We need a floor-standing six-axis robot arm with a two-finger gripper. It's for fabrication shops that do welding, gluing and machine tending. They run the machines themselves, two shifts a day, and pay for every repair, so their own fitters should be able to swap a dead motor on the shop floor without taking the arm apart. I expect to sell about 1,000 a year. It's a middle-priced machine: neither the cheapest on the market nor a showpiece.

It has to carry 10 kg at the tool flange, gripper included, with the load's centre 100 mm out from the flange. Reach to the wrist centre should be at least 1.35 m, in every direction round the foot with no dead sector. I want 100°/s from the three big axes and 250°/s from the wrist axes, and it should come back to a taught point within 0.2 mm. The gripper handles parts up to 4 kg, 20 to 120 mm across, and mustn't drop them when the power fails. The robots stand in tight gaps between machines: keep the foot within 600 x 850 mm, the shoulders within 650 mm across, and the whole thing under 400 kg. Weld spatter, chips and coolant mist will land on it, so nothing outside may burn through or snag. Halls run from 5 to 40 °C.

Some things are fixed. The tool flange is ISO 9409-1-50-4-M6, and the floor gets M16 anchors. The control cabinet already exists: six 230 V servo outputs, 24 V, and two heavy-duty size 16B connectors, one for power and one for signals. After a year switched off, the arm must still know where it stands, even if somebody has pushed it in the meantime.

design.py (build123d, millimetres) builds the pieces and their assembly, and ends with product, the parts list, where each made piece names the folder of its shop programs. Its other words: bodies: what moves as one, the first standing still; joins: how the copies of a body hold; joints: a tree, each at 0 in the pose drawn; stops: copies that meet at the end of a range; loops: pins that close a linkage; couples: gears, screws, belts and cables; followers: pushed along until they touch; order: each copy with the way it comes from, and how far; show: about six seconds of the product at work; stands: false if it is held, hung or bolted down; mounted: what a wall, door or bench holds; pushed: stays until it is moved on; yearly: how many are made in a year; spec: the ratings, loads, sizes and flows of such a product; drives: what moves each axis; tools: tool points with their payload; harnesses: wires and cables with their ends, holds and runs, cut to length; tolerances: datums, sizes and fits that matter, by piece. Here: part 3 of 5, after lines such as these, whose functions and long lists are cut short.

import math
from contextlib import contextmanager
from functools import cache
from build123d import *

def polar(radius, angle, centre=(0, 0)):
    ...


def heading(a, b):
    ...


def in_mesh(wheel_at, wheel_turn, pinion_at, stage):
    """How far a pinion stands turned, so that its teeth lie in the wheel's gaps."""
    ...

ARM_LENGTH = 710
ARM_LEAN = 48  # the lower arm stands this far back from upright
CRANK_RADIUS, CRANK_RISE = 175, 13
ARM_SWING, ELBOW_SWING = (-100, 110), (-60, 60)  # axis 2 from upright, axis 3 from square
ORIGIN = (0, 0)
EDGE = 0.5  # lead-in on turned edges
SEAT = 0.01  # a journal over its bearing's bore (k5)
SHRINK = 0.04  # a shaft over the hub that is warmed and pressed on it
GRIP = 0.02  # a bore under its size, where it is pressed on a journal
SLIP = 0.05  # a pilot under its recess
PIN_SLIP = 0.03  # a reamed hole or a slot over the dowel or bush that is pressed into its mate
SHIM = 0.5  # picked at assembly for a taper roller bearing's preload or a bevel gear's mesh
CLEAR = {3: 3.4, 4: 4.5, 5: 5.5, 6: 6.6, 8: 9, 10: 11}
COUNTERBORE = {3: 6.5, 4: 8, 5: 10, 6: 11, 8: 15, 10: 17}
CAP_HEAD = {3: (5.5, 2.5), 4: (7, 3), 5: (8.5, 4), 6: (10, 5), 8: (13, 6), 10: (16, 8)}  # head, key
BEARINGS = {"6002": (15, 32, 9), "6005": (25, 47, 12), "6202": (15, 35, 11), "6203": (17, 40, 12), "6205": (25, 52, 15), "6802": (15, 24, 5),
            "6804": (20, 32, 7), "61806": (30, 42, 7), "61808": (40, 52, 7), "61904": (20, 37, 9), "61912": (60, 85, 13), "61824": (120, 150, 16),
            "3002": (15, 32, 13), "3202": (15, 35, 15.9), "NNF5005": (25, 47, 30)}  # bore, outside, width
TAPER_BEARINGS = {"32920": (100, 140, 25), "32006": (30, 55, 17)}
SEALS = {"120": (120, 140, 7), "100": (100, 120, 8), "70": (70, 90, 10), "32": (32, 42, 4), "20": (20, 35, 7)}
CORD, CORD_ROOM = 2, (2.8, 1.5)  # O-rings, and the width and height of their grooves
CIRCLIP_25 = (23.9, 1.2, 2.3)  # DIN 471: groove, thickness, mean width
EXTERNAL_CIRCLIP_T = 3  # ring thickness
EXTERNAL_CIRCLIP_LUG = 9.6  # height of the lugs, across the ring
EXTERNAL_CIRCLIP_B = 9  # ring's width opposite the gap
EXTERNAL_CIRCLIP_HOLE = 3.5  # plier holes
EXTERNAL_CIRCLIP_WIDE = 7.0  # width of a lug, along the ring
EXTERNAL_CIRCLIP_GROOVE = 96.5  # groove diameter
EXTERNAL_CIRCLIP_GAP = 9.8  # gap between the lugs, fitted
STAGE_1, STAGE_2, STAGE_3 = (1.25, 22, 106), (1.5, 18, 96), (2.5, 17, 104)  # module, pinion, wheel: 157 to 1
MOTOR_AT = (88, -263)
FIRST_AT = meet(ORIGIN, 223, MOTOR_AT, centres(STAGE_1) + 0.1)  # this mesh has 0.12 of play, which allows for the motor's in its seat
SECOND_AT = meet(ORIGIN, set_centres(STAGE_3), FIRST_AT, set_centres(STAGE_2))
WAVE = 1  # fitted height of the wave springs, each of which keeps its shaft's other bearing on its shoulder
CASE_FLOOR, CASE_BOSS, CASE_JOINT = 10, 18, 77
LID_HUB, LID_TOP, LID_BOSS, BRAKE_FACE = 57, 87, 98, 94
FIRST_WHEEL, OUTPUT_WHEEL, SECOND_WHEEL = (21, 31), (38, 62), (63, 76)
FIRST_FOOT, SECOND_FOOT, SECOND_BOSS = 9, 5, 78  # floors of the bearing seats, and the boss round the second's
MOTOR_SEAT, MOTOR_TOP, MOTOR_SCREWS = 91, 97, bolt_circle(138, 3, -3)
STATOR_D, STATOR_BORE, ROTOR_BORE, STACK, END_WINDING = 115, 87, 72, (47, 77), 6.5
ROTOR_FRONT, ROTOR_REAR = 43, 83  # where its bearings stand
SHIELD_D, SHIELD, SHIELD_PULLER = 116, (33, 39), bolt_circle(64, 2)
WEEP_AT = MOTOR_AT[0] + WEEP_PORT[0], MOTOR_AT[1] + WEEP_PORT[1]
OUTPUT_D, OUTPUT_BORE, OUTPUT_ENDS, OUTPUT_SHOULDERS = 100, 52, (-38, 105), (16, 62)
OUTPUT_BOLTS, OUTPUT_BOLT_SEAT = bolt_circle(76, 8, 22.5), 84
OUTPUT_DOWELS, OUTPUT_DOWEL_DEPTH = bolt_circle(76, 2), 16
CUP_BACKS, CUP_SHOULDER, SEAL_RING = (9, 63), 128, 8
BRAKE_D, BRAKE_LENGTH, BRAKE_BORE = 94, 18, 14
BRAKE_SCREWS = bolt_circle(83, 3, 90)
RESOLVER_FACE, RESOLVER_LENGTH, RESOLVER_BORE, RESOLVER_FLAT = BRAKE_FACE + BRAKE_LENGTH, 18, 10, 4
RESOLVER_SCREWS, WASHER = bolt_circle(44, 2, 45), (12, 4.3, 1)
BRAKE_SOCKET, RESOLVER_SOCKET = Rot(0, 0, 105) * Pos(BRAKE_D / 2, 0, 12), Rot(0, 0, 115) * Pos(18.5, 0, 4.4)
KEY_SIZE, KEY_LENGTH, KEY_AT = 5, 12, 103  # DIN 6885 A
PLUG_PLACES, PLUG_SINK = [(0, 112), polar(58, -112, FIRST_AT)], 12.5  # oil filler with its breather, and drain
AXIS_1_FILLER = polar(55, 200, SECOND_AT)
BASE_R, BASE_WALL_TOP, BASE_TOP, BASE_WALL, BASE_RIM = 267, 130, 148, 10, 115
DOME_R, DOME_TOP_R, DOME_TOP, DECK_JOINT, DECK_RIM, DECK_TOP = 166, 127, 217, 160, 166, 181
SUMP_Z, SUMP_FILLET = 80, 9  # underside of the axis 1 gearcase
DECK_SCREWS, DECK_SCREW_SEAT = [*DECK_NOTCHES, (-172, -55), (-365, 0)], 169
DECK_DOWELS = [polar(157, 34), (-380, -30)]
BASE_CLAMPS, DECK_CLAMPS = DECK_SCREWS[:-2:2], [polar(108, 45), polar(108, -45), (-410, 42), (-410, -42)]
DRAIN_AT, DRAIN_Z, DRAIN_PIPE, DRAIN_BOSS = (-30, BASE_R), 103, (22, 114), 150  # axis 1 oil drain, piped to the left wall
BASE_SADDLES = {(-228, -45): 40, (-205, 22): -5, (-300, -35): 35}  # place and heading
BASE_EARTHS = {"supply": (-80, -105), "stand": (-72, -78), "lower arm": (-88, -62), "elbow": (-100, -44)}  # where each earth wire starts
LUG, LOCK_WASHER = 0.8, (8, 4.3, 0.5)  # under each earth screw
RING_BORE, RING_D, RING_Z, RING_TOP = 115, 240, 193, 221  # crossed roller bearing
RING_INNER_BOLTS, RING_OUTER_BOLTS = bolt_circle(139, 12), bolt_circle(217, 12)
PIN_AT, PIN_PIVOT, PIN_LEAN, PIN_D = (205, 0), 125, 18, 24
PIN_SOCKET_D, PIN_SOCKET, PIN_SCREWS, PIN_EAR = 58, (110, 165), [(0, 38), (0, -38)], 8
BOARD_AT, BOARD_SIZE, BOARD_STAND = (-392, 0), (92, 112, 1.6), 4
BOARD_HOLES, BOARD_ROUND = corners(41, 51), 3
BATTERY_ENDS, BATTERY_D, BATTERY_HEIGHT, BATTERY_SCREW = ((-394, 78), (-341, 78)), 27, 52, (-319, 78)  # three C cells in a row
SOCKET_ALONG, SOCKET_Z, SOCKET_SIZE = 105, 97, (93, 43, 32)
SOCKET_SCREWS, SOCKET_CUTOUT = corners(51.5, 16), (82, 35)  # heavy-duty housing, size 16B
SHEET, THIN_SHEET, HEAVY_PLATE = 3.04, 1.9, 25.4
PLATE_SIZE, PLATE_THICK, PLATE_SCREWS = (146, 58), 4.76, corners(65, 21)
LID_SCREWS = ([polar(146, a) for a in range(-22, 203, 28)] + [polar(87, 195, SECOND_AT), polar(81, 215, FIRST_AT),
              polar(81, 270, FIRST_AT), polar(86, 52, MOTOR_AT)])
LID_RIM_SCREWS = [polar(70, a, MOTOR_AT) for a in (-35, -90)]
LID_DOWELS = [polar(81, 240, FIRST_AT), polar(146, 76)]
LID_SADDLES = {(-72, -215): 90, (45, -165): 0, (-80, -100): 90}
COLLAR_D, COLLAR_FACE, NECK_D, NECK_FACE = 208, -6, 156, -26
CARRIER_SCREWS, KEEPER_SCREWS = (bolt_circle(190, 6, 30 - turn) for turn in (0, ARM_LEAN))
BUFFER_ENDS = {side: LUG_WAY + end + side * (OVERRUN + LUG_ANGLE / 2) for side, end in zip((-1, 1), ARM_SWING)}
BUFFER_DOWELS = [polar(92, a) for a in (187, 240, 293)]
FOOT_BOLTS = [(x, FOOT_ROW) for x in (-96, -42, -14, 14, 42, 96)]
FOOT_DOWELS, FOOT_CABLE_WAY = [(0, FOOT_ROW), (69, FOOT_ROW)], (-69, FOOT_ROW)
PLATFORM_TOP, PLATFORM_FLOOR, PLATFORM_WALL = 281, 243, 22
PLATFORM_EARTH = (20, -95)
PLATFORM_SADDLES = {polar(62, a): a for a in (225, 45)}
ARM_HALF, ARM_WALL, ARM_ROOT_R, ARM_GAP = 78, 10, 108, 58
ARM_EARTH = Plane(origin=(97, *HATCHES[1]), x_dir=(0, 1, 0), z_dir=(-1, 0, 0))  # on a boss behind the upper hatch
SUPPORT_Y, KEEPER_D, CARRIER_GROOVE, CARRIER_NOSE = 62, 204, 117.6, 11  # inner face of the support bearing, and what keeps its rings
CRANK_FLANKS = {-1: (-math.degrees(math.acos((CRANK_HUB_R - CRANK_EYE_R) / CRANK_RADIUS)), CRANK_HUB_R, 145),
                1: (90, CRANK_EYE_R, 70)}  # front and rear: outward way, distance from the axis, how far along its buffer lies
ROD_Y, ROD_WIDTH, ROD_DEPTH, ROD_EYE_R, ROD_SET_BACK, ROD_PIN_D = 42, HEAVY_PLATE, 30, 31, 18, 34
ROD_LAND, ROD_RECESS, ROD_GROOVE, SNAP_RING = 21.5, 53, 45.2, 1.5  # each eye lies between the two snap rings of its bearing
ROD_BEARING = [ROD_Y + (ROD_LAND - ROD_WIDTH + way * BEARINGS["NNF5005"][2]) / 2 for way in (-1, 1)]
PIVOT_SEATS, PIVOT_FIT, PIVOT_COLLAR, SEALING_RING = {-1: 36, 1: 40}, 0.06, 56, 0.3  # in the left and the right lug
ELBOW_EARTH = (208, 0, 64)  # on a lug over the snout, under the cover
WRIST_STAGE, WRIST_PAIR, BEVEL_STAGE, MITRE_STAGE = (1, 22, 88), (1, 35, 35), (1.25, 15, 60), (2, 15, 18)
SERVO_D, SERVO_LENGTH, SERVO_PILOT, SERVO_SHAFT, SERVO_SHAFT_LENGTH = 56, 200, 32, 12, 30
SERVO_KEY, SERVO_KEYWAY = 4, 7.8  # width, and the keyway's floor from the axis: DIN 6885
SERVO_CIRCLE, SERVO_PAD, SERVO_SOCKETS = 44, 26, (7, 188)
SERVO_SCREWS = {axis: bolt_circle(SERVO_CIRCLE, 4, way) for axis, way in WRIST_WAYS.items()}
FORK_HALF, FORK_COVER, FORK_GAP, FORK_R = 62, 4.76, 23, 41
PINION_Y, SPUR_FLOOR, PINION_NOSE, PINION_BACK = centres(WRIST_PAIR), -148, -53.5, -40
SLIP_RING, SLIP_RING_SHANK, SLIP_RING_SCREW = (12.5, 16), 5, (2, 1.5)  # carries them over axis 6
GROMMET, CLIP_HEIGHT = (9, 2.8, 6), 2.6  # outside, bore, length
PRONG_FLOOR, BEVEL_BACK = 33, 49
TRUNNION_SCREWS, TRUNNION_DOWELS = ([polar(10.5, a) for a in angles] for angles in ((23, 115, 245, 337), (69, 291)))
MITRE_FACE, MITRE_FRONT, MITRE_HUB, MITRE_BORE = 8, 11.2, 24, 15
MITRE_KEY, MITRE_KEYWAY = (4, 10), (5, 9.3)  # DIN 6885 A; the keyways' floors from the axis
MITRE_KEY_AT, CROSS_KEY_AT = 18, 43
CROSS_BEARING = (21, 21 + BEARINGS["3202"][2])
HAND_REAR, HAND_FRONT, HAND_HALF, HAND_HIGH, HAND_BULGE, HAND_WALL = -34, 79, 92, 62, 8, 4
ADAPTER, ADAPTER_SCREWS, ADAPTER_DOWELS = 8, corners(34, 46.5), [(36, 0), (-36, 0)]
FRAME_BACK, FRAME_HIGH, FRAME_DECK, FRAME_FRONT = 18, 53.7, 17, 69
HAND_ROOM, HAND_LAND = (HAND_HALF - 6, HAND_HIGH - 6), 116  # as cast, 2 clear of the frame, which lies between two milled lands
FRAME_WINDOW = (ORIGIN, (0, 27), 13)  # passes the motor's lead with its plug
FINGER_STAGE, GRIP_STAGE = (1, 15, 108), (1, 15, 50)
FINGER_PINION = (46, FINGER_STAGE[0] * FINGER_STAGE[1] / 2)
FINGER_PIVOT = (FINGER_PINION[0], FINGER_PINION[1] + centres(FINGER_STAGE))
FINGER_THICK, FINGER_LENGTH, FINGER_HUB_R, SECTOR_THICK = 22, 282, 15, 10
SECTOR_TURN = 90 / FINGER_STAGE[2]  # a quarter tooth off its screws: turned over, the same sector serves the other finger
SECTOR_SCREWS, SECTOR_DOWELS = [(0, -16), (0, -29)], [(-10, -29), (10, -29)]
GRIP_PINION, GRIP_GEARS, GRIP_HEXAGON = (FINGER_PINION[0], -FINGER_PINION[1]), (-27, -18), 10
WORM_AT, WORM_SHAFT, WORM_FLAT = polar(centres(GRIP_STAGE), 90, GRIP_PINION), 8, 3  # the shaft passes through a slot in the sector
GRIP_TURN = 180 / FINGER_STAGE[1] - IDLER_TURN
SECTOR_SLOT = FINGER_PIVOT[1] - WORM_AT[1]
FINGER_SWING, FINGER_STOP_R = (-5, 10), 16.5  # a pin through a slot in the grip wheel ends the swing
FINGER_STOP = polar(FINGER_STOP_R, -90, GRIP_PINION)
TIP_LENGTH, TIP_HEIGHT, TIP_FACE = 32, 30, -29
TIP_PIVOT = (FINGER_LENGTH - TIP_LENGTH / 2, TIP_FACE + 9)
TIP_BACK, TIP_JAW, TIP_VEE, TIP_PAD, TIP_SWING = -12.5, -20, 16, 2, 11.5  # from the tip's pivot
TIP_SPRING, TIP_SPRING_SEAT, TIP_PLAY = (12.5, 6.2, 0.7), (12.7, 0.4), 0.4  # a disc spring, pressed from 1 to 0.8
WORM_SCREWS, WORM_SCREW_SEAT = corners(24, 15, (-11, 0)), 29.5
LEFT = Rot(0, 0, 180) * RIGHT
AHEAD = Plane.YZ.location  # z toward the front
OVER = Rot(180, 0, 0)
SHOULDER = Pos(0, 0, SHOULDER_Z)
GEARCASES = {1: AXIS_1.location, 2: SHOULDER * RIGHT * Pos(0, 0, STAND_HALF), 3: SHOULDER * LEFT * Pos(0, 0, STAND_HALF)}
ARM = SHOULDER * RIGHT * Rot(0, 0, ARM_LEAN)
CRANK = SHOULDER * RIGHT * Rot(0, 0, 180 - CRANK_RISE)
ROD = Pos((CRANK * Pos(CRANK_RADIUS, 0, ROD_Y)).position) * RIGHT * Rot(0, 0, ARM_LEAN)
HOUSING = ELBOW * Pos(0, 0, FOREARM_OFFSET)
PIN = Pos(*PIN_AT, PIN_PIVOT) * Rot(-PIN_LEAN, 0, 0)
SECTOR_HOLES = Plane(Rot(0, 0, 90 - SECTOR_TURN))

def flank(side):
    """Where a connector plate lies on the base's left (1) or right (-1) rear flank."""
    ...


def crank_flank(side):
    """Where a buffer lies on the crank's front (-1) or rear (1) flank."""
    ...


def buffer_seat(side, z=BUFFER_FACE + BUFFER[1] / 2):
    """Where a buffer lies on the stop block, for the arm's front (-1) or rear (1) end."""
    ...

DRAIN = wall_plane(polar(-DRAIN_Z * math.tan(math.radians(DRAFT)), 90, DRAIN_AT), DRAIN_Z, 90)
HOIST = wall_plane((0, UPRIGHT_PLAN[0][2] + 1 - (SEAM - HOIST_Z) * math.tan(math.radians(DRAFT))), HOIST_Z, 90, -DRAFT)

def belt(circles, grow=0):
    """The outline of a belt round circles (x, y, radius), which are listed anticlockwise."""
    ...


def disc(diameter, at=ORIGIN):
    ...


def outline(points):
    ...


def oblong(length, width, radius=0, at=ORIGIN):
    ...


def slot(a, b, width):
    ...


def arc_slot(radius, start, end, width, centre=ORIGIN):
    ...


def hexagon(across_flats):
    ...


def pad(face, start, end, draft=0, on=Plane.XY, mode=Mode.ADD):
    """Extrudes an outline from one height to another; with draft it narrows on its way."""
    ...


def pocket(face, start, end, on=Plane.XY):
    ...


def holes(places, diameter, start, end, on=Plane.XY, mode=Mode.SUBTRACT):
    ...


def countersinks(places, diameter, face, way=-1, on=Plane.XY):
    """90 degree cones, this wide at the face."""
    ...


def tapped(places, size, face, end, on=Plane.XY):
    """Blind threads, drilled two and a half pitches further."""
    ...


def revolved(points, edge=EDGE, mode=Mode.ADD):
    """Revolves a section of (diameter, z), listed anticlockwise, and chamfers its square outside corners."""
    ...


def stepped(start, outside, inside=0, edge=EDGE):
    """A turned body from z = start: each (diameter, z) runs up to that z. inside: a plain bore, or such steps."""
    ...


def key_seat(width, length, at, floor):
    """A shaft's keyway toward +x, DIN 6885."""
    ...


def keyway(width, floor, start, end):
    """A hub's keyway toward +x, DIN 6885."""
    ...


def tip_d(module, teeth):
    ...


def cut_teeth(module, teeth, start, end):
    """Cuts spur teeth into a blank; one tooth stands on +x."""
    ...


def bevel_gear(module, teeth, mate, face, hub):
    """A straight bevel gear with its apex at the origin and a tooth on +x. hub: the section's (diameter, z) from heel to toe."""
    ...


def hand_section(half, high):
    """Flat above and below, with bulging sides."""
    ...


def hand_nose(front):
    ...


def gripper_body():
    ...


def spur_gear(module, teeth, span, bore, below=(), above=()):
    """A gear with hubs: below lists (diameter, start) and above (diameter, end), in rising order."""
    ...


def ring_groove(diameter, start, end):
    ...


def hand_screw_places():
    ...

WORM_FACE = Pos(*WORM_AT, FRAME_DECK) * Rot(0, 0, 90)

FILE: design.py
def make_gripper_frame():
    gap = FINGER_THICK / 2 + 0.2
    with BuildPart() as frame:
        pad(hand_section(HAND_ROOM[0] - 2.3, FRAME_HIGH), ADAPTER, FRAME_BACK, on=Plane.YZ)
        for way in (1, -1):
            pad(oblong(164, FRAME_DECK - gap, 0, (0, way * (FRAME_DECK + gap) / 2)), FRAME_BACK, FRAME_FRONT, on=Plane.YZ)
        holes([(FINGER_PIVOT[0], way * FINGER_PIVOT[1]) for way in (1, -1)], 10 - GRIP, -FRAME_DECK, FRAME_DECK)
        holes(ADAPTER_SCREWS, 5, ADAPTER, FRAME_BACK, Plane.YZ)
        holes(ADAPTER_DOWELS, 6 + PIN_SLIP, ADAPTER, FRAME_BACK, Plane.YZ)
        pocket(slot(*FRAME_WINDOW), ADAPTER, FRAME_BACK + 2, Plane.YZ)
        holes([FINGER_PINION, FINGER_STOP], 6 - GRIP, -FRAME_DECK, FRAME_DECK)
        for at, above, below in ((WORM_AT, 13.5, 12), (GRIP_PINION, 12, 18)):
            holes([at], above, 0, FRAME_DECK)
            holes([at], below, -FRAME_DECK, 0)
        holes(WORM_SCREWS, 4, -FRAME_DECK, 0, Plane(WORM_FACE))
        for place in hand_screw_places():
            tapped([ORIGIN], 4, 0, -18, Plane(place))
    return frame.part


@cache
def gripper_room(land=FRAME_HIGH + 0.1):
    with BuildPart() as room:
        pad(hand_section(*HAND_ROOM), HAND_REAR - 5, HAND_FRONT, on=Plane.YZ)
        hand_nose(HAND_FRONT - HAND_WALL)
        fillet([e for e in room.edges() if e.bounding_box().min.X > 0 and abs(e.center().Y) > 50], 7)
        pad(oblong(2 * FORK_HALF + 4, 2 * HAND_HIGH + 4), HAND_REAR - 5, 0, on=Plane.YZ)  # clears the fork when the wrist tilts
        for way in (1, -1):
            pocket(oblong(HAND_LAND, 10, 0, (0, way * (land + 5))), ADAPTER + 1.5, FRAME_BACK, Plane.YZ)
    return room.part


def make_gripper_shell():
    with BuildPart() as shell:
        add(gripper_body())
        add(gripper_room(), mode=Mode.SUBTRACT)
        pocket(oblong(200, FINGER_THICK + 2), FINGER_PIVOT[0] + 10, HAND_FRONT + 1, Plane.YZ)
        for place in hand_screw_places():
            holes([ORIGIN], CLEAR[4], -8, 1, Plane(place))
            countersinks([ORIGIN], 9.56, 0.3, on=Plane(place))
    return shell.part


def finger_plan():
    with BuildSketch() as plan:
        add(belt([(0, 0, FINGER_HUB_R), *((*at, 7) for at in SECTOR_DOWELS)]))
        add(outline([(0, -19), (FINGER_LENGTH - 38, TIP_FACE), (FINGER_LENGTH, TIP_FACE), (FINGER_LENGTH, TIP_FACE + 18), polar(FINGER_HUB_R, 85)]))
        fillet(plan.vertices().sort_by_distance((16, -19, 0))[0], 7)
    return plan.face()


def make_finger():
    half = FINGER_THICK / 2
    with BuildPart() as finger:
        pad(finger_plan(), -half, half)
        pocket(oblong(48, 120), half - SECTOR_THICK, half)  # rebate for the sector
        holes([ORIGIN], 14, -half, half)
        holes(SECTOR_SCREWS, CLEAR[5], -half, half)
        holes(SECTOR_SCREWS, COUNTERBORE[5], -half, 5.2 - half)
        holes([TIP_PIVOT, *SECTOR_DOWELS], 5 - GRIP, -half, half)
        holes([TIP_PIVOT], TIP_SPRING_SEAT[0], half - TIP_SPRING_SEAT[1], half)
    return finger.part


def sector_plan():
    radius = tip_d(FINGER_STAGE[0], FINGER_STAGE[2]) / 2
    with BuildSketch() as plan:
        add(belt([(0, 0, FINGER_HUB_R), (*polar(radius + 1, -20.7), 0), (radius + 8, 0, 0), (*polar(radius + 1, 20.7), 0)]))  # ends in tooth gaps
        Circle(radius, mode=Mode.INTERSECT)
    return plan.face()


def make_sector():
    with BuildPart() as sector:
        add(sector_blank())
        cut_teeth(FINGER_STAGE[0], FINGER_STAGE[2], 0, SECTOR_THICK)
    return sector.part


def sector_blank():
    with BuildPart() as sector:
        pad(sector_plan(), 0, SECTOR_THICK)
        holes([ORIGIN], 14 + PIN_SLIP, 0, SECTOR_THICK)
        holes(SECTOR_SCREWS, 5, 0, SECTOR_THICK, SECTOR_HOLES)
        holes(SECTOR_DOWELS, 5 + PIN_SLIP, 0, SECTOR_THICK, SECTOR_HOLES)
        pocket(arc_slot(SECTOR_SLOT, -FINGER_SWING[1] - 1 - SECTOR_TURN, FINGER_SWING[1] + 1 - SECTOR_TURN, WORM_SHAFT + 1), 0, SECTOR_THICK)
    return sector.part


def make_finger_tip():
    """Swivels against a friction spring, so that its two pads lie square on the work at every opening; the vee between them centres rods.
    In a brake stop a bar of 5 kg tips it with 2.2 N m; the pads' edges hold 2.3, and the spring 1.5 more."""
    half, gap, apex, root = TIP_LENGTH / 2, (FINGER_THICK + TIP_PLAY) / 2, (0, TIP_JAW + TIP_VEE / 2 * math.tan(math.radians(30))), 4.2
    with BuildPart() as tip:
        pad(belt([(0, 0, 7), (-half, TIP_BACK, 0), (-half, TIP_JAW, 0), (half, TIP_JAW, 0), (half, TIP_BACK, 0)]), -TIP_HEIGHT / 2, TIP_HEIGHT / 2)
        pocket(belt([(*polar(root / math.cos(math.radians(30)), -90, apex), root), (*polar(20, -150, apex), 0), (*polar(20, -30, apex), 0)]), -TIP_HEIGHT, TIP_HEIGHT)
        pocket(oblong(2 * TIP_LENGTH, -2 * TIP_BACK), -gap, gap)
        holes([ORIGIN], 5.03, -TIP_HEIGHT, TIP_HEIGHT)
    return tip.part


def make_drive_pinion():
    """Its bore fits the flat of the motor's shaft."""
    with BuildPart() as pinion:
        add(spur_gear(*GRIP_STAGE[:2], GRIP_GEARS, 0))
        pocket((disc(WORM_SHAFT + SLIP) & oblong(20, 20, 0, (WORM_FLAT + SLIP / 2 - 10, 0))).face(), *GRIP_GEARS)
    return pinion.part


def grip_pinion_blank():
    half = FINGER_THICK / 2
    return spur_gear(*FINGER_STAGE[:2], (-half, half), 0, [(12, GRIP_GEARS[0])], [(8, FRAME_DECK - 0.5)])


def make_grip_pinion():
    """Turns the right finger, and through the idler the left one; a hexagon takes the grip wheel."""
    with BuildPart() as pinion:
        add(grip_pinion_blank())
        pocket((disc(14) - hexagon(GRIP_HEXAGON - SLIP)).face(), *GRIP_GEARS)
    return pinion.part


def grip_wheel_blank(bore=GRIP_HEXAGON):
    play = math.degrees(0.5 / FINGER_STOP_R)
    shut, opened = (-90 - GRIP_TURN - end * FINGER_STAGE[2] / FINGER_STAGE[1] for end in FINGER_SWING)
    with BuildPart() as wheel:
        stepped(GRIP_GEARS[0], [(tip_d(GRIP_STAGE[0], GRIP_STAGE[2]), GRIP_GEARS[1])], bore)
        pocket(arc_slot(FINGER_STOP_R, opened + play, shut - play, 7), *GRIP_GEARS)
    return wheel.part


def make_grip_wheel():
    with BuildPart() as wheel:
        add(grip_wheel_blank())
        pocket(hexagon(GRIP_HEXAGON), *GRIP_GEARS)
        cut_teeth(GRIP_STAGE[0], GRIP_STAGE[2], *GRIP_GEARS)
    return wheel.part


def make_idler_pinion():
    return spur_gear(*FINGER_STAGE[:2], (-FINGER_THICK / 2, FINGER_THICK / 2), 8)


# ======== Bought parts

def hex_socket(key, top, depth):
    pocket(hexagon(key), top - depth, top)


def make_cap_screw(size, length):
    head, key = CAP_HEAD[size]
    with BuildPart() as screw:
        stepped(-length, [(size, 0), (head, size)], edge=0.08 * size)
        hex_socket(key, size, 0.55 * size)
    return screw.part


def make_countersunk_screw(size, length):
    with BuildPart() as screw:
        revolved([(0, -length), (size, -length), (size, -0.62 * size), (2.24 * size, 0), (0, 0)], 0)
        hex_socket(0.6 * size, 0, 0.45 * size)
    return screw.part


def make_button_screw(size, length):
    with BuildPart() as screw:
        revolved([(0, -length), (size, -length), (size, 0), (1.9 * size, 0), (1.72 * size, 0.22 * size), (0.76 * size, 0.55 * size), (0, 0.55 * size)], 0)
        hex_socket(0.6 * size, 0.55 * size, 0.33 * size)
    return screw.part


def make_set_screw(size, length):
    with BuildPart() as screw:
        stepped(-length, [(size, 0)])
        hex_socket(size / 2, 0, size / 2)
    return screw.part


def make_sleeve(outside, bore, length):
    """Dowels, bushes and spacers."""
    with BuildPart() as sleeve:
        stepped(0, [(outside, length)], bore, 0.3)
    return sleeve.part


def ball_track(code, play=0):
    """The inner ring's outside, with its groove."""
    bore, outside, width = BEARINGS[code]
    land, ball = bore + 0.32 * (outside - bore) + 2 * play, 0.28 * (outside - bore)
    return [(land, (width - ball) / 2), (land - 0.4 * ball, width / 2), (land, (width + ball) / 2)]


def make_inner_ring(code):
    (bore, _, width), track = BEARINGS[code], ball_track(code)
    with BuildPart() as ring:
        revolved([(bore, 0), (track[0][0], 0), *track, (track[0][0], width), (bore, width)], 0.3)
    return ring.part


def make_outer_ring(code):
    """With balls or rollers, cage and seals."""
    (bore, outside, width), track = BEARINGS[code], ball_track(code, 0.04)
    inner, race = track[0][0], outside - 0.3 * (outside - bore)
    with BuildPart() as ring:
        revolved([(inner, 0.4), (race, 0.4), (race, 0), (outside, 0), (outside, width), (race, width), (race, width - 0.4),
                  (inner, width - 0.4), *track[::-1]], 0.3)
        if code == "NNF5005":
            for start in ((width - ROD_LAND) / 2 - SNAP_RING, (width + ROD_LAND) / 2):
                ring_groove(ROD_GROOVE, start, start + SNAP_RING)
    return ring.part


def raceway(code, z):
    bore, outside, width = TAPER_BEARINGS[code]
    return bore + (outside - bore) * (0.58 + 0.34 * z / width)


def make_taper_cup(code):
    """Its back lies on z = 0."""
    _, outside, width = TAPER_BEARINGS[code]
    with BuildPart() as cup:
        revolved([(raceway(code, 0), 0), (outside, 0), (outside, 0.8 * width), (raceway(code, 0.8 * width), 0.8 * width)])
    return cup.part


def make_taper_cone(code):
    """With its rollers."""
    bore, _, width = TAPER_BEARINGS[code]
    with BuildPart() as cone:
        revolved([(bore, 0), (bore + 7, 0), (bore + 7, 2), (raceway(code, 2) - 0.06, 2), (raceway(code, width - 4) - 0.06, width - 4),
                  (bore + 13, width - 2), (bore + 13, width), (bore, width)])
    return cone.part


def make_shaft_seal(code):
    """The air side lies on z = 0."""
    shaft, outside, width = SEALS[code]
    with BuildPart() as seal:
        revolved([(shaft + 2, 0), (outside, 0), (outside, width), (outside - 3, width), (outside - 3, 2), (shaft + 5, 2),
                  (shaft + 5, width - 1), (shaft, width - 1), (shaft, width - 2.5)], 0.3)
    return seal.part


def make_sealing_ring():
    """Clamped behind a taper roller bearing's cone; its lip runs on the face of the cup."""
    lip = SEALING_RING + 0.2 * TAPER_BEARINGS["32006"][2] - 0.03
    with BuildPart() as ring:
        stepped(0, [(53.4, lip)], [(30.1, SEALING_RING), (53.4 - 2 * SEALING_RING, lip)], 0)
    return ring.part


def make_main_bearing_outer():
    width = RING_TOP - RING_Z
    with BuildPart() as ring:
        revolved([(180, 0), (RING_D, 0), (RING_D, width), (180, width), (180, 21), (194, 14), (180, 7)], 1)
        holes(RING_OUTER_BOLTS, CLEAR[8], 0, width)
        holes(RING_OUTER_BOLTS, 14, width - 8.6, width)
    return ring.part


def make_main_bearing_inner():
    width = RING_TOP - RING_Z
    with BuildPart() as ring:
        revolved([(RING_BORE, 0), (176, 0), (176, 5.05), (193.9, 14), (176, 22.95), (176, width), (RING_BORE, width)], 1)
        holes(RING_INNER_BOLTS, 8, 0, width)
    return ring.part


def make_stator():
    with BuildPart() as stator:
        stepped(STACK[0], [(STATOR_D, STACK[1])], STATOR_BORE, 0.3)
    return stator.part


def make_end_winding():
    with BuildPart() as winding:
        stepped(0, [(STATOR_D - 7, END_WINDING)], STATOR_BORE + 2, 1)
    return winding.part


def make_magnet_rotor():
    with BuildPart() as rotor:
        stepped(STACK[0], [(STATOR_BORE - 1.2, STACK[1])], ROTOR_BORE, 0.3)
    return rotor.part


def make_brake():
    with BuildPart() as brake:
        stepped(0, [(BRAKE_D, BRAKE_LENGTH)], [(40, 2.9), (72, 7.1), (30, BRAKE_LENGTH)])
        holes(BRAKE_SCREWS, CLEAR[4], 0, BRAKE_LENGTH)
        holes(BRAKE_SCREWS, COUNTERBORE[4], 13, BRAKE_LENGTH)
        holes(RESOLVER_SCREWS, 3, BRAKE_LENGTH - 7, BRAKE_LENGTH)
        pocket(oblong(7.5, 5.9), -5.2, 1, Plane(BRAKE_SOCKET * AHEAD))  # socket JST XH 2
    return brake.part


def make_brake_disc():
    with BuildPart() as rotor:
        stepped(1, [(28, 3), (70, 7), (28, 16)], BRAKE_BORE, 0.3)
        keyway(KEY_SIZE, 9.3, 0, BRAKE_LENGTH)
    return rotor.part


def make_key(size, length):
    with BuildPart() as key:
        pad(slot((0, (size - length) / 2), (0, (length - size) / 2), size), 0, size)
    return key.part


def make_o_ring(bore):
    with BuildPart() as ring:
        Torus((bore + CORD) / 2, CORD / 2)
    return ring.part


def make_resolver_rotor():
    with BuildPart() as rotor:
        stepped(0, [(21, RESOLVER_LENGTH)], edge=0.3)
        pocket((disc(RESOLVER_BORE) & oblong(20, 20, 0, (RESOLVER_FLAT + SEAT - 10, 0))).face(), 0, RESOLVER_LENGTH)
    return rotor.part


def make_resolver():
    with BuildPart() as stator:
        stepped(-1.5, [(30 - GRIP, 0), (52, 2.5), (37, RESOLVER_LENGTH)], 21.6, 0.3)
        holes(RESOLVER_SCREWS, CLEAR[3], 0, 2.5)
        pocket(oblong(12.8, 3.4), -3, 1, Plane(RESOLVER_SOCKET * AHEAD))  # socket PicoBlade 9
    return stator.part


def make_servomotor(axis):
    """Planetary head, motor, brake and resolver in a row; the flange lies on z = 0."""
    with BuildPart() as motor:
        stepped(-2, [(SERVO_PILOT - 0.02, 0), (SERVO_D - 2, 52), (SERVO_D, 140), (SERVO_D - 1, 176), (SERVO_D - 6, SERVO_LENGTH)],
                [(SERVO_SHAFT + 0.1, 4), (30.1, 130.1), (0, SERVO_LENGTH)])
        holes(SERVO_SCREWS[axis], 4, 0, 10)
        pad(oblong(28, SERVO_PAD, 2, (0, SERVO_PAD / 2)), 176, SERVO_LENGTH - 1)
        for side, length in ((-1, 13.1), (1, 16.1)):  # sockets Micro-Fit 2x4 and 2x5
            pocket(oblong(7.1, length, 0, (side * SERVO_SOCKETS[0], SERVO_SOCKETS[1])), -SERVO_PAD, 6.2 - SERVO_PAD, Plane.XZ)
    return motor.part


def make_servomotor_shaft():
    with BuildPart() as shaft:
        stepped(-SERVO_SHAFT_LENGTH, [(SERVO_SHAFT - 0.02, 4.05), (30, 130)], edge=0.3)
        pad(slot((0, -26), (0, -10), SERVO_KEY - 0.02), 0, SERVO_KEYWAY - 0.3, on=Plane.YZ)
    return shaft.part


def make_worm_motor():
    """The mounting face lies on z = 0, the shaft points to -z."""
    with BuildPart() as motor:
        pad(oblong(58, 40, 3, (-11, 0)), 0, 33)
        pad(disc(13), -1, 0)
        pad(disc(31.5, (0, 16.5)), -80, -40, on=Plane.YZ)
        pad(oblong(11, 17, 0, (18.5, 16.5)), -80, -70, on=Plane.YZ)
        pocket(oblong(4.7, 14, 0, (20.5, 16.5)), -74.7, -70, Plane.YZ)  # socket JST PH 6
        holes([ORIGIN], 8.1, -1, 28)
        holes([ORIGIN], 26.1, 9.95, 20.05)
        holes(WORM_SCREWS, CLEAR[4], 0, 33)
        holes(WORM_SCREWS, 7.5, WORM_SCREW_SEAT, 33)
    return motor.part


def make_worm_motor_shaft():
    end, flat = (z - FRAME_DECK for z in GRIP_GEARS)
    with BuildPart() as shaft:
        stepped(end, [(WORM_SHAFT, 10), (26, 20), (8, 27)], edge=0.3)
        pocket(oblong(4, 10, 0, (WORM_FLAT + 2, 0)), end, flat)
    return shaft.part


def make_slip_ring():
    half = SLIP_RING[1] / 2
    with BuildPart() as ring:
        stepped(-half, [(SLIP_RING[0], half)], [(0, 1.95 - half), (8.1, half - 1.95), (SLIP_RING_SHANK + 0.1, half)], 0.3)
    return ring.part


def make_slip_ring_rotor():
    half = SLIP_RING[1] / 2
    with BuildPart() as rotor:
        stepped(2 - half, [(8, half - 2), (SLIP_RING_SHANK, MITRE_FRONT + 6)], edge=0.3)
    return rotor.part


def make_bevel_pinion():
    with BuildPart() as pinion:
        bevel_gear(*BEVEL_STAGE, 11, [(14.7, -PINION_BACK), (10.03, -PINION_BACK), (10.03, 11 - PINION_BACK), (0, 11 - PINION_BACK), (0, 27.5), (8, 27.5)])
    return pinion.part


def make_tilt_bevel_wheel():
    module, pinion, wheel = BEVEL_STAGE
    back = BEVEL_BACK - PINION_Y
    with BuildPart() as gear:
        bevel_gear(module, wheel, pinion, 11, [(74, back), (12, back), (12, back - 6), (50, back - 6)])
        holes(TRUNNION_SCREWS, CLEAR[4], 0, back)
        holes(TRUNNION_DOWELS, 5, 0, back)
    return gear.part


def make_roll_bevel_wheel():
    module, pinion, wheel = BEVEL_STAGE
    back, hub = BEVEL_BACK - PINION_Y, CROSS_BEARING[1] + SHIM - PINION_Y
    with BuildPart() as gear:
        bevel_gear(module, wheel, pinion, 11, [(74, back), (MITRE_BORE - SHRINK, back), (MITRE_BORE - SHRINK, hub), (25, hub), (25, back - 6), (50, back - 6)])
        keyway(MITRE_KEY[0], MITRE_KEYWAY[1], hub, back)
    return gear.part


def make_mitre_pinion():
    """In one with the cross shaft."""
    back = CROSS_BEARING[0] - SHIM
    with BuildPart() as pinion:
        bevel_gear(*MITRE_STAGE, MITRE_FACE, [(22, back), (MITRE_BORE + SEAT, back), (MITRE_BORE + SEAT, BEVEL_BACK - EDGE),
                                              (MITRE_BORE - 1, BEVEL_BACK), (0, BEVEL_BACK), (0, 13.5), (15, 13.5)])
        key_seat(*MITRE_KEY, CROSS_KEY_AT, MITRE_KEYWAY[0])
    return pinion.part


def make_mitre_gear():
    module, pinion, wheel = MITRE_STAGE
    with BuildPart() as gear:
        bevel_gear(module, wheel, pinion, MITRE_FACE, [(30, 19), (24, 19), (24, MITRE_HUB), (MITRE_BORE - SHRINK, MITRE_HUB), (MITRE_BORE - SHRINK, MITRE_FRONT)])
        keyway(MITRE_KEY[0], MITRE_KEYWAY[1], 0, MITRE_HUB)
    return gear.part


def make_external_circlip_ring():
    inner = EXTERNAL_CIRCLIP_GROOVE / 2  # it sits on the groove's floor
    across = EXTERNAL_CIRCLIP_GAP / 2 + EXTERNAL_CIRCLIP_WIDE / 2  # from the middle to a plier hole
    with BuildPart() as ring:
        with BuildSketch() as flat:
            with Locations((0, 0.2 * EXTERNAL_CIRCLIP_B)):
                Circle(inner + 0.8 * EXTERNAL_CIRCLIP_B)  # off centre: the ring thins towards its lugs
            with Locations((-across, -0.6 * inner), (across, -0.6 * inner)):
                Rectangle(EXTERNAL_CIRCLIP_WIDE, inner + EXTERNAL_CIRCLIP_LUG, align=(Align.CENTER, Align.MAX))
            Circle(inner + EXTERNAL_CIRCLIP_LUG, mode=Mode.INTERSECT)
            Circle(inner, mode=Mode.SUBTRACT)
            Rectangle(EXTERNAL_CIRCLIP_GAP, inner + 2 * EXTERNAL_CIRCLIP_LUG, align=(Align.CENTER, Align.MAX), mode=Mode.SUBTRACT)
            fillet(flat.vertices(), 0.15 * EXTERNAL_CIRCLIP_B)
            down = math.sqrt((inner + EXTERNAL_CIRCLIP_LUG - EXTERNAL_CIRCLIP_HOLE) ** 2 - across**2)
            with Locations((-across, -down), (across, -down)):
                Circle(EXTERNAL_CIRCLIP_HOLE / 2, mode=Mode.SUBTRACT)  # for the pliers
        extrude(amount=EXTERNAL_CIRCLIP_T)
    return ring.part


def make_circlip():
    groove, thick, width = CIRCLIP_25
    lug = width + 2.7
    with BuildPart() as clip:
        pad(disc(groove + 2 * width, (0, width / 5)), 0, thick)
        pad(oblong(2.2 * lug, lug, 1, (0, 1.5 - (groove + lug) / 2)), 0, thick)
        holes([ORIGIN], groove, 0, thick)
        pocket(oblong(0.7 * lug, 2 * groove, 0, (0, -groove)), 0, thick)
        holes([(way * 0.72 * lug, 1 - (groove + lug) / 2) for way in (1, -1)], 0.4 * lug, 0, thick)
    return clip.part


def make_disc_spring():
    (outside, bore, thick), height = TIP_SPRING, TIP_SPRING_SEAT[1] + TIP_PLAY
    with BuildPart() as spring:
        revolved([(bore, height - thick), (outside, 0), (outside, thick), (bore, height)], 0)
    return spring.part

def make_snap_ring(groove, width):
    with BuildPart() as ring:
        stepped(0, [(groove + 2 * width, SNAP_RING)], groove, 0)
        pocket(oblong(4, groove, 0, (0, -groove / 2)), 0, SNAP_RING)
    return ring.part


def make_oil_plug(size, head=3):
    with BuildPart() as plug:
        stepped(-12, [(size, 0), (size + 5, head)])
        hex_socket(size / 2, head, 7)
    return plug.part


def make_drain_pipe():
    diameter, length = DRAIN_PIPE
    with BuildPart() as pipe:
        stepped(-length - 14, [(16, -length), (diameter, 0)], [(10, -15), (16, 0)])
        hex_socket(10.1, -15, 10)
    return pipe.part


def make_battery():
    """Stands in its well, with its lug on the deck."""
    with BuildPart() as pack:
        pad(slot(*BATTERY_ENDS, BATTERY_D), BASE_TOP + 1, BASE_TOP + 1 + BATTERY_HEIGHT)
        pad(slot(BATTERY_ENDS[1], BATTERY_SCREW, 12), DECK_TOP, DECK_TOP + 3)
        holes([BATTERY_SCREW], CLEAR[4], DECK_TOP, DECK_TOP + 3)
    return pack.part


def make_buffer(length, width, thick):
    with BuildPart() as buffer:
        pad(oblong(length, width, 3), 0, thick)
    return buffer.part


def make_socket():
    """Panel housing with its insert, shut by its dust lid and two latches."""
    length, width, height = SOCKET_SIZE
    with BuildPart() as socket:
        pad(oblong(length + 20, width, 4), 0, 4)
        pad(oblong(length, width, 5), 4, height - 10)
        pad(oblong(length + 3, width + 3, 6), height - 10, height, 6)
        for x in (-26, 26):
            pad(oblong(12, width + 7, 1, (x, 0)), 9, height - 4)
        pad(oblong(SOCKET_CUTOUT[0] - 4, SOCKET_CUTOUT[1] - 2, 2), -12, 0)
        holes(SOCKET_SCREWS, CLEAR[4], 0, 4)
    return socket.part


def make_finger_pad():
    with BuildPart() as lining:
        pad(oblong((TIP_LENGTH - TIP_VEE) / 2, TIP_HEIGHT, 1), 0, TIP_PAD)
    return lining.part


def make_wire_clip():
    with BuildPart() as clip:
        pad(oblong(12, 10, 1), 0, 1)
        pad(oblong(6, 5.4, 0.5), 1, 2 * CLIP_HEIGHT)
        holes([(0, CLIP_HEIGHT)], GROMMET[1], -3, 3, Plane.YZ)
    return clip.part


def make_tie_saddle():
    """The screw stands at the origin, the bridge for the tie beside it."""
    with BuildPart() as saddle:
        pad(oblong(24, 10, 2, (7, 0)), 0, 3)
        pad(oblong(12, 10, 2, (13, 0)), 3, 5)
        pocket(oblong(6, 12, 0, (13, 0)), 1, 3)
        holes([ORIGIN], CLEAR[4], 0, 3)
    return saddle.part


# ======== Where each copy lies, what it moves with, what holds it and when it goes in

# Cap screws are of class 12.9. Every screw is set with medium thread locker, and those over the oil with sealant.
# The wrist's gears run in grease, behind sealed bearings; fork and wrist covers lie on liquid sealant.
# Bought dowels, keys, bushes, grommets and seals are pressed in, but drawn without their oversize
# The controller keeps the axes' ranges, and axis 5 within 95 degrees while this gripper is rolled.
# Just past the ranges of axes 1 to 3 lie the stop pin and the buffers, from which their turn counters are set.
PLACES, BODIES, JOINS, JOINTS, COUPLES, DRIVES = {}, {"base": []}, [], [], [], []
ORDER, SADDLES = [], {}
BENCH = [ORDER]


def direction(frame, way=1):
    """A frame's z axis, its opposite (-1), or any vector of that frame, in the product's coordinates."""
    vector = Vector(*way) if isinstance(way, tuple) else Vector(0, 0, way)
    return [round(v, 6) for v in (frame * Pos(vector)).position - frame.position]


def point(frame, *at):
    return [round(v, 4) for v in (frame * Pos(*at)).position]


def place(piece, body, location):
    PLACES.setdefault(piece, []).append(location)
    name = f"{piece}-{len(PLACES[piece])}"
    BODIES.setdefault(body, []).append(name)
    return name


def step(names, frame, way, travel):
    BENCH[-1].append({"put": list(names), "from": direction(frame, way), "travel": travel} if BENCH[-1] else {"put": list(names)})
    return names


def by_way(frame, *moves):
    """The last step's way in, from its place outward."""
    BENCH[-1][-1] = {"put": BENCH[-1][-1]["put"], "path": [direction(frame, move) for move in moves]}


def join(a, b, how="press"):
    JOINS.append([a, b, how])


def fit(piece, body, location, way=1, travel=120, on=None, how="press"):
    """One copy, which comes from its own +z (or way), and is pressed or glued on another if that is named."""
    name, = step([place(piece, body, location)], location, way, travel)
    if on:
        join(name, on, how)
    return name


def fasten(piece, body, frame, places, z, way=1, travel=None):
    """Screws or pins that stand on the level z of a frame and come from its +z or -z."""
    names = [place(piece, body, frame * Pos(*at, z) * Rot(90 - 90 * way, 0, 0)) for at in places]
    return step(names, frame, way, travel or int(piece.rpartition("x")[2]) + 2)


def bearing(code, frame, z, outer_body, inner_body, way=1, travel=120):
    """A ball bearing that stands on the level z of a frame: its outer and its inner ring."""
    rings = [place(f"Bearing {code} {ring} ring", body, frame * Pos(0, 0, z)) for ring, body in (("outer", outer_body), ("inner", inner_body))]
    return step(rings, frame, way, travel)


def mount(rings, housing, shaft):
    join(rings[0], housing)
    join(rings[1], shaft)


@contextmanager
def group(name, frame, way=1, travel=150):
    """A sub-assembly that is built on the bench and then goes in as one."""
    BENCH.append([])
    yield
    steps = BENCH.pop()
    BENCH[-1].append({"group": name, "steps": steps})
    step(["@" + name], frame, way, travel)


def hinge(name, on, frame, moves=None, way=1, **more):
    JOINTS.append({"name": name, "type": "hinge", "on": on, "moves": moves or name, "at": point(frame, 0, 0, 0), "axis": direction(frame, way), **more})


def couple(follows, drive, ratio, *between):
    COUPLES.append({"follows": follows, "drive": drive, "ratio": ratio, "between": list(between)})


def motor_unit(axis, fixed, on_motor, on_rotor):
    """The motor of axis 1, 2 or 3 with its pinion, brake and resolver; it is built and tried on the bench."""
    rotor = f"axis {axis} rotor"
    housing = fit("Motor housing", fixed, on_motor)
    stator, *_ = step([place("Stator", fixed, on_motor), *(place("End winding", fixed, on_motor * Pos(0, 0, z)) for z in (STACK[0] - END_WINDING, STACK[1]))],
                      on_motor, -1, 120)
    join(stator, housing, "glue")
    rear = bearing("6002", on_rotor, ROTOR_REAR, fixed, rotor, -1)
    with group(rotor, on_motor, -1):
        shaft = fit("Rotor shaft", rotor, on_rotor)
        magnets = fit("Magnet rotor", rotor, on_rotor, -1, on=shaft, how="glue")
        join(bearing("61904", on_rotor, ROTOR_FRONT, fixed, rotor, -1)[1], shaft)  # the outer ring slides in the shield
    mount(rear, housing, shaft)
    fit("Wave spring 37", fixed, on_motor * Pos(0, 0, ROTOR_FRONT - WAVE), -1)
    with group(f"axis {axis} shield", on_motor, -1):
        shield = fit("Motor shield", fixed, on_motor, on=housing)
        fasten("Set screw M6x6", fixed, on_motor, SHIELD_PULLER, SHIELD[0], -1)
    fit("Shaft seal 20", fixed, on_motor * Pos(0, 0, SHIELD[0] + SEALS["20"][2]) * OVER, on=shield)
    pinion = fit("Motor pinion", rotor, on_rotor, -1, on=shaft)
    fit("O-ring 121", fixed, on_motor * Pos(0, 0, MOTOR_SEAT - CORD_ROOM[1] / 2), -1)
    fit("Key", rotor, on_rotor * Pos(BRAKE_BORE / 2 - 3, 0, KEY_AT) * AHEAD, travel=15, on=shaft)
    on_brake = on_motor * Pos(0, 0, BRAKE_FACE) * Rot(0, 0, -120 if axis == 1 else 0)
    on_resolver, end = on_brake * Pos(0, 0, BRAKE_LENGTH), RESOLVER_FACE + RESOLVER_LENGTH
    step([place("Brake", fixed, on_brake), place("Brake disc", rotor, on_rotor * Pos(0, 0, BRAKE_FACE))], on_motor, 1, 60)
    fasten("Cap screw M4x20", fixed, on_brake, BRAKE_SCREWS, 13)
    step([place("Resolver", fixed, on_resolver), place("Resolver rotor", rotor, on_rotor * Pos(0, 0, RESOLVER_FACE))], on_motor, 1, 40)
    fasten("Cap screw M3x8", fixed, on_resolver, RESOLVER_SCREWS, 2.5)
    fit("Washer M4", rotor, on_rotor * Pos(0, 0, end), travel=20)
    fasten("Cap screw M4x8", rotor, on_rotor, [ORIGIN], end + WASHER[2])
    return [stator, magnets], pinion


def gear_shaft(kind, body, fixed, frame, wheel_way, code, foot):
    """An intermediate shaft; its wheel and both bearings are pressed on at the bench. The outer rings slide in gearcase and lid."""
    shaft = fit(f"{kind} shaft", body, frame)
    wheel = fit(f"{kind} wheel", body, frame, wheel_way, on=shaft)
    for z, way in ((foot, -1), (CASE_JOINT, 1)):
        join(bearing(code, frame, z, fixed, body, way)[1], shaft)
    return shaft, wheel


def main_drive(axis, case, fixed, link, output_joint, turn):
    """Three spur stages, lid and motor of axis 1, 2 or 3, built into its gearcase."""
    frame, name = GEARCASES[axis], f"axis {axis}"
    rotor, first, second = (f"{name} {shaft}" for shaft in ("rotor", "first shaft", "second shaft"))
    second_turn = in_mesh(ORIGIN, turn, SECOND_AT, STAGE_3)
    first_turn = in_mesh(SECOND_AT, second_turn, FIRST_AT, STAGE_2)
    on_second, on_first = frame * Pos(*SECOND_AT) * Rot(0, 0, second_turn), frame * Pos(*FIRST_AT) * Rot(0, 0, first_turn)
    on_motor = frame * Pos(*MOTOR_AT)
    on_rotor = on_motor * Rot(0, 0, in_mesh(FIRST_AT, first_turn, MOTOR_AT, STAGE_1))
    on_output = frame * Rot(0, 0, turn) * (Pos(0, 0, sum(OUTPUT_WHEEL)) * OVER if axis == 1 else Pos())
    width = TAPER_BEARINGS["32920"][2]

    if axis == 1:  # the main bearing carries this shaft's upper end
        lower = on_output * Pos(0, 0, OUTPUT_SHOULDERS[1] + width) * OVER
        fit("Shaft seal 100", fixed, lower * Pos(0, 0, -10), -1, 40, case)
        fit("Shim 140", fixed, lower * Pos(0, 0, -SHIM))
        fit("Bearing 32920 cup", fixed, lower, on=case)
    with group(f"{name} gears", frame):  # wheels and bearings reach over each other: the three shafts are meshed outside, and lowered together
        with group(second, frame):
            second_shaft, second_wheel = gear_shaft("Second", second, fixed, on_second, 1, "6205", SECOND_FOOT)
        with group(first, frame, (*polar(1, heading(SECOND_AT, FIRST_AT)), 0)):
            first_shaft, first_wheel = gear_shaft("First", first, fixed, on_first, -1, "6002", FIRST_FOOT)
        with group(f"{name} output", frame, (*polar(1, heading(SECOND_AT, ORIGIN)), 0)):
            output = fit("Output wheel", link, on_output)
            if axis == 1:
                fit("Bearing 32920 cone", link, lower, -1, on=output)
            for dowel in fasten("Dowel 12x30", link, on_output, OUTPUT_DOWELS, OUTPUT_ENDS[0] + 15, -1):
                join(dowel, output)
    for code, on in (("6002", on_first), ("6205", on_second)):
        fit(f"Wave spring {BEARINGS[code][1]}", fixed, on * Pos(0, 0, CASE_JOINT + BEARINGS[code][2]))
    fit("O-ring 5", fixed, frame * Pos(*WEEP_AT, SHIELD[0] - CORD_ROOM[1] / 2))
    on_joint, dowels = (Pos(0, 0, DECK_JOINT), DECK_DOWELS) if axis == 1 else (frame * Pos(0, 0, CASE_JOINT), LID_DOWELS)
    for dowel in fasten("Dowel 8x20", fixed, on_joint, dowels, -11.5):
        join(dowel, case)
    with group(f"{name} lid", frame):  # on liquid sealant
        if axis == 1:
            lid = fit("Upper housing", fixed, Pos())
            fit("Shaft seal 100", fixed, Pos(0, 0, RING_Z - 3) * OVER, -1, on=lid)
        else:
            lid = fit("Gearcase lid", fixed, frame)
            fit("Bearing 32920 cup", fixed, on_output * Pos(0, 0, CUP_BACKS[1]), on=lid)
    if axis == 1:
        fasten("Cap screw M8x45", fixed, Pos(), DECK_SCREWS, DECK_SCREW_SEAT, travel=90)
        fasten("Breather plug", fixed, frame, [AXIS_1_FILLER], LID_BOSS, travel=30)
        fit("Drain pipe", fixed, DRAIN.location, travel=140)
        fit("Drain plug", fixed, DRAIN.location, travel=30)
    else:
        fasten("Cap screw M8x20", fixed, frame, LID_SCREWS, LID_TOP - 2)
        fasten("Cap screw M5x16", fixed, frame, LID_RIM_SCREWS, LID_TOP - 4)
        for plug, at in zip(("Breather plug", "Oil plug"), PLUG_PLACES):
            fasten(plug, fixed, frame, [at], LID_TOP + 3, travel=30)
        inner, outer = on_output * Pos(0, 0, CUP_BACKS[0]) * OVER, on_output * Pos(0, 0, CUP_BACKS[1])
        fit("Bearing 32920 cup", fixed, inner, on=case)
        for taper, housing, shim in ((inner, case, 0), (outer, lid, SHIM)):
            fit("Bearing 32920 cone", link, taper, on=output)
            fit("Seal ring", link, taper * Pos(0, 0, width), on=output)
            back = taper * Pos(0, 0, width + SEAL_RING)
            fit("Shaft seal 120", fixed, back * OVER, -1, on=housing)
            if shim:
                fit("Shim 120", link, back)
            fit("Circlip 100", link, back * Pos(0, 0, shim), travel=40, on=output, how="snap")
    with group(f"{name} motor", frame):
        motor, pinion = motor_unit(axis, fixed, on_motor, on_rotor)
    fasten("Cap screw M5x14", fixed, on_motor, MOTOR_SCREWS, MOTOR_TOP, travel=40)

    for body, on in ((rotor, on_rotor), (first, on_first), (second, on_second)):
        hinge(body, fixed, on * Pos(0, 0, STACK[1]))
    couple(second, output_joint, -STAGE_3[2] / STAGE_3[1], second_shaft, output)
    couple(first, second, -STAGE_2[2] / STAGE_2[1], first_shaft, second_wheel)
    couple(rotor, first, -STAGE_1[2] / STAGE_1[1], pinion, first_wheel)
    # 5.1 N m x 157 x 0.92; the drive limits the peak to 8 A, which the teeth and plugs bear
    DRIVES.append({"joint": name, "by": motor, "rated": 735, "peak": 1200, "speed": 115, "brake": True, **({"with": "axis 2"} if axis == 3 else {})})


EARTHS = {**{f"{name} stud": ("Gearcase-1", "base", Pos(*at, SUMP_Z) * OVER) for name, at in BASE_EARTHS.items()},
          "stand earth": ("Platform-1", "stand", Pos(*PLATFORM_EARTH, PLATFORM_FLOOR)),
          "lower arm earth": ("Lower arm-1", "lower arm", ARM * ARM_EARTH.location),
          "elbow earth": ("Elbow housing-1", "elbow", HOUSING * Pos(*ELBOW_EARTH))}  # on bare metal, one wire to a screw


def earth_screw(name, travel=20):
    _, body, frame = EARTHS[name]
    fit("Lock washer", body, frame, travel=travel)
    fasten("Button screw M4x8", body, frame, [ORIGIN], LOCK_WASHER[2] + LUG, travel=travel)


def saddle(name, body, location):
    SADDLES[name] = fit("Tie saddle", body, location, travel=20), location
    fasten("Button screw M4x8", body, location, [ORIGIN], 3)


def build_base():
    floor = Pos()
    fit("Base", "base", floor)
    main_drive(1, fit("Gearcase", "base", floor), "base", "stand", "axis 1", heading(ORIGIN, MOTOR_AT))
    fasten("Set screw M6x10", "base", floor, DECK_CLAMPS[:2], RING_Z - 9, travel=25)
    step([place(f"Main bearing {ring} ring", body, Pos(0, 0, RING_Z)) for ring, body in (("outer", "base"), ("inner", "stand"))], floor, 1, 60)
    fasten("Cap screw M8x35", "base", floor, RING_OUTER_BOLTS, RING_TOP - 8.6)
    with group("stop pin", floor, 1, 70):
        socket = fit("Pin socket", "base", Pos(*PIN_AT))
        fit("Stop pin", "stop pin", PIN, travel=70)
        fit("Dowel 10x55", "base", PIN * AHEAD * Pos(0, 0, -27.5), travel=60, on=socket)
    fasten("Cap screw M6x20", "base", Pos(*PIN_AT), PIN_SCREWS, PIN_SOCKET[1] - 7)
    by_way(floor, (0, 0, 21), (0, 2, 7), (120, 0, 0))  # the pin tips aside for the driver
    hinge("stop pin", "base", PIN * AHEAD, range=[0, 2 * PIN_LEAN])
    on_deck = Pos(*BOARD_AT, DECK_TOP)
    fasten("Board spacer", "base", on_deck, BOARD_HOLES, 0, travel=20)
    fit("Measuring board", "base", on_deck * Pos(0, 0, BOARD_STAND), travel=60)
    fasten("Cap screw M3x12", "base", on_deck, BOARD_HOLES, BOARD_STAND + BOARD_SIZE[2])
    fit("Battery", "base", floor, travel=60)
    fasten("Button screw M4x10", "base", floor, [BATTERY_SCREW], DECK_TOP + 3)
    for side, piece in ((1, "Signal socket"), (-1, "Socket")):
        wall = flank(side).location
        fit("Connector plate", "base", wall, travel=40)
        fasten("Button screw M5x12", "base", wall, PLATE_SCREWS, PLATE_THICK)
        fit(piece, "base", wall * Pos(0, 0, PLATE_THICK), travel=40)
        fasten("Button screw M4x8", "base", wall, SOCKET_SCREWS, PLATE_THICK + 4)
    for k, (at, way) in enumerate(BASE_SADDLES.items()):
        saddle(("base", k), "base", Pos(*at, SUMP_Z) * Rot(0, 0, way) * OVER)
    for name in BASE_EARTHS:
        earth_screw(f"{name} stud")
    fit("Platform", "stand", floor, travel=60)
    earth_screw("stand earth")
    fasten("Cap screw M8x35", "stand", floor, RING_INNER_BOLTS, PLATFORM_FLOOR - 1)
    fasten("Cap screw M10x140", "stand", PLACES["Output wheel"][0], OUTPUT_BOLTS, OUTPUT_BOLT_SEAT)
    for k, (at, way) in enumerate(PLATFORM_SADDLES.items(), 2):
        saddle(("platform", k), "stand", Pos(*at, PLATFORM_FLOOR) * Rot(0, 0, way))
    hinge("axis 1", "base", Pos(0, 0, RING_Z), "stand", range=[-180, 180])


def build_upright(axis, link, output_joint, turn):
    frame = GEARCASES[axis]
    for dowel in fasten("Dowel 8x24", "stand", frame, FOOT_DOWELS, -14):
        join(dowel, "Platform-1")
    with group(f"axis {axis} gearbox", frame):
        upright = fit("Upright", "stand", frame)
        main_drive(axis, upright, "stand", link, output_joint, turn)
        for k, (at, way) in enumerate(list(LID_SADDLES.items())[:3 if axis == 2 else 2]):
            saddle((axis, k), "stand", frame * Pos(*at, LID_TOP) * Rot(0, 0, way))
        fit("Set screw M10x10", "stand", frame * HOIST.location, travel=20)
        if axis == 2:
            for dowel in fasten("Dowel 12x30", "stand", frame, BUFFER_DOWELS, COLLAR_FACE + 15, -1):
                join(dowel, upright)
            ring = fit("Buffer ring", "stand", frame, -1)
            fasten("Cap screw M8x25", "stand", frame, CARRIER_SCREWS, NECK_FACE + 9, -1, 80)
            for side in BUFFER_ENDS:
                fit("Arm buffer", "stand", frame * buffer_seat(side).location, travel=20, on=ring, how="glue")
    fasten("Cap screw M10x40", "stand", frame, FOOT_BOLTS, -PLATFORM_WALL, -1)
    by_way(frame, (0, 0, -110), (0, 90, 0))


def build_shoulder():
    build_upright(2, "lower arm", "axis 2", ARM_LEAN)
    on_pin = CRANK * Pos(CRANK_RADIUS, 0)
    with group("lower arm", ARM, -1, 60):
        arm = fit("Lower arm", "lower arm", ARM)
        earth_screw("lower arm earth", 180)
        with group("crank", CRANK):
            crank = fit("Crank", "crank", CRANK)
            for side in CRANK_FLANKS:
                fit("Crank buffer", "crank", CRANK * crank_flank(side).location, travel=20, on=crank, how="glue")
        by_way(ARM, (0, 0, 54.5), (-260, 0, 0))
        with group("carrier", ARM, -1):
            carrier = fit("Carrier", "stand", GEARCASES[3])
            fit("Bearing keeper", "lower arm", ARM * Pos(0, 0, -ARM_HALF - SHEET))
            mount(bearing("61824", ARM, -ARM_HALF, "lower arm", "stand"), arm, carrier)
            fit("Snap ring 120", "stand", ARM * Pos(0, 0, -SUPPORT_Y), travel=20, on=carrier, how="snap")
        for at in KEEPER_SCREWS:  # driven through the carrier's screw holes
            fasten("Button screw M5x12", "lower arm", ARM, [at], -ARM_HALF - SHEET, -1)
            by_way(ARM, (0, 0, -14), (*at, 0))
        with group("rod", ARM, (-1, 0, 0)):
            rod = fit("Rod", "rod", ROD)
            for end, body, journal in ((0, "crank", "Crank pin-1"), (ARM_LENGTH, "elbow", "Rod pin-1")):
                rings = bearing("NNF5005", ROD * Pos(0, end), ROD_BEARING[0] - ROD_Y, "rod", body)
                mount(rings, rod, journal)
                for z, way in ((-SNAP_RING, -1), (ROD_LAND, 1)):
                    fit("Snap ring 47", "rod", ROD * Pos(0, end, z - ROD_WIDTH / 2), way, 20, rings[0], "snap")
        pin = fit("Crank pin", "crank", on_pin, -1, 160, crank)
        fit("Circlip 25", "crank", on_pin * Pos(0, 0, ROD_BEARING[1]), 1, 40, pin, "snap")
    fasten("Cap screw M10x140", "lower arm", PLACES["Output wheel"][1], OUTPUT_BOLTS, OUTPUT_BOLT_SEAT)
    build_upright(3, "crank", "crank", CRANK_RISE)
    fasten("Cap screw M10x140", "crank", PLACES["Output wheel"][2], OUTPUT_BOLTS, OUTPUT_BOLT_SEAT)
    for at in CARRIER_SCREWS:  # the carrier has found its line; a hexagon key reaches these beside the arm
        fasten("Cap screw M8x20", "stand", GEARCASES[3], [at], COLLAR_FACE - 5.5, -1)
        by_way(GEARCASES[3], (0, 0, -28), (*at, 0))
    hinge("axis 2", "stand", ARM, "lower arm", range=[end - ARM_LEAN for end in ARM_SWING], after={"axis 3": 0})
    hinge("crank", "stand", SHOULDER * LEFT)
    hinge("rod", "crank", ROD)
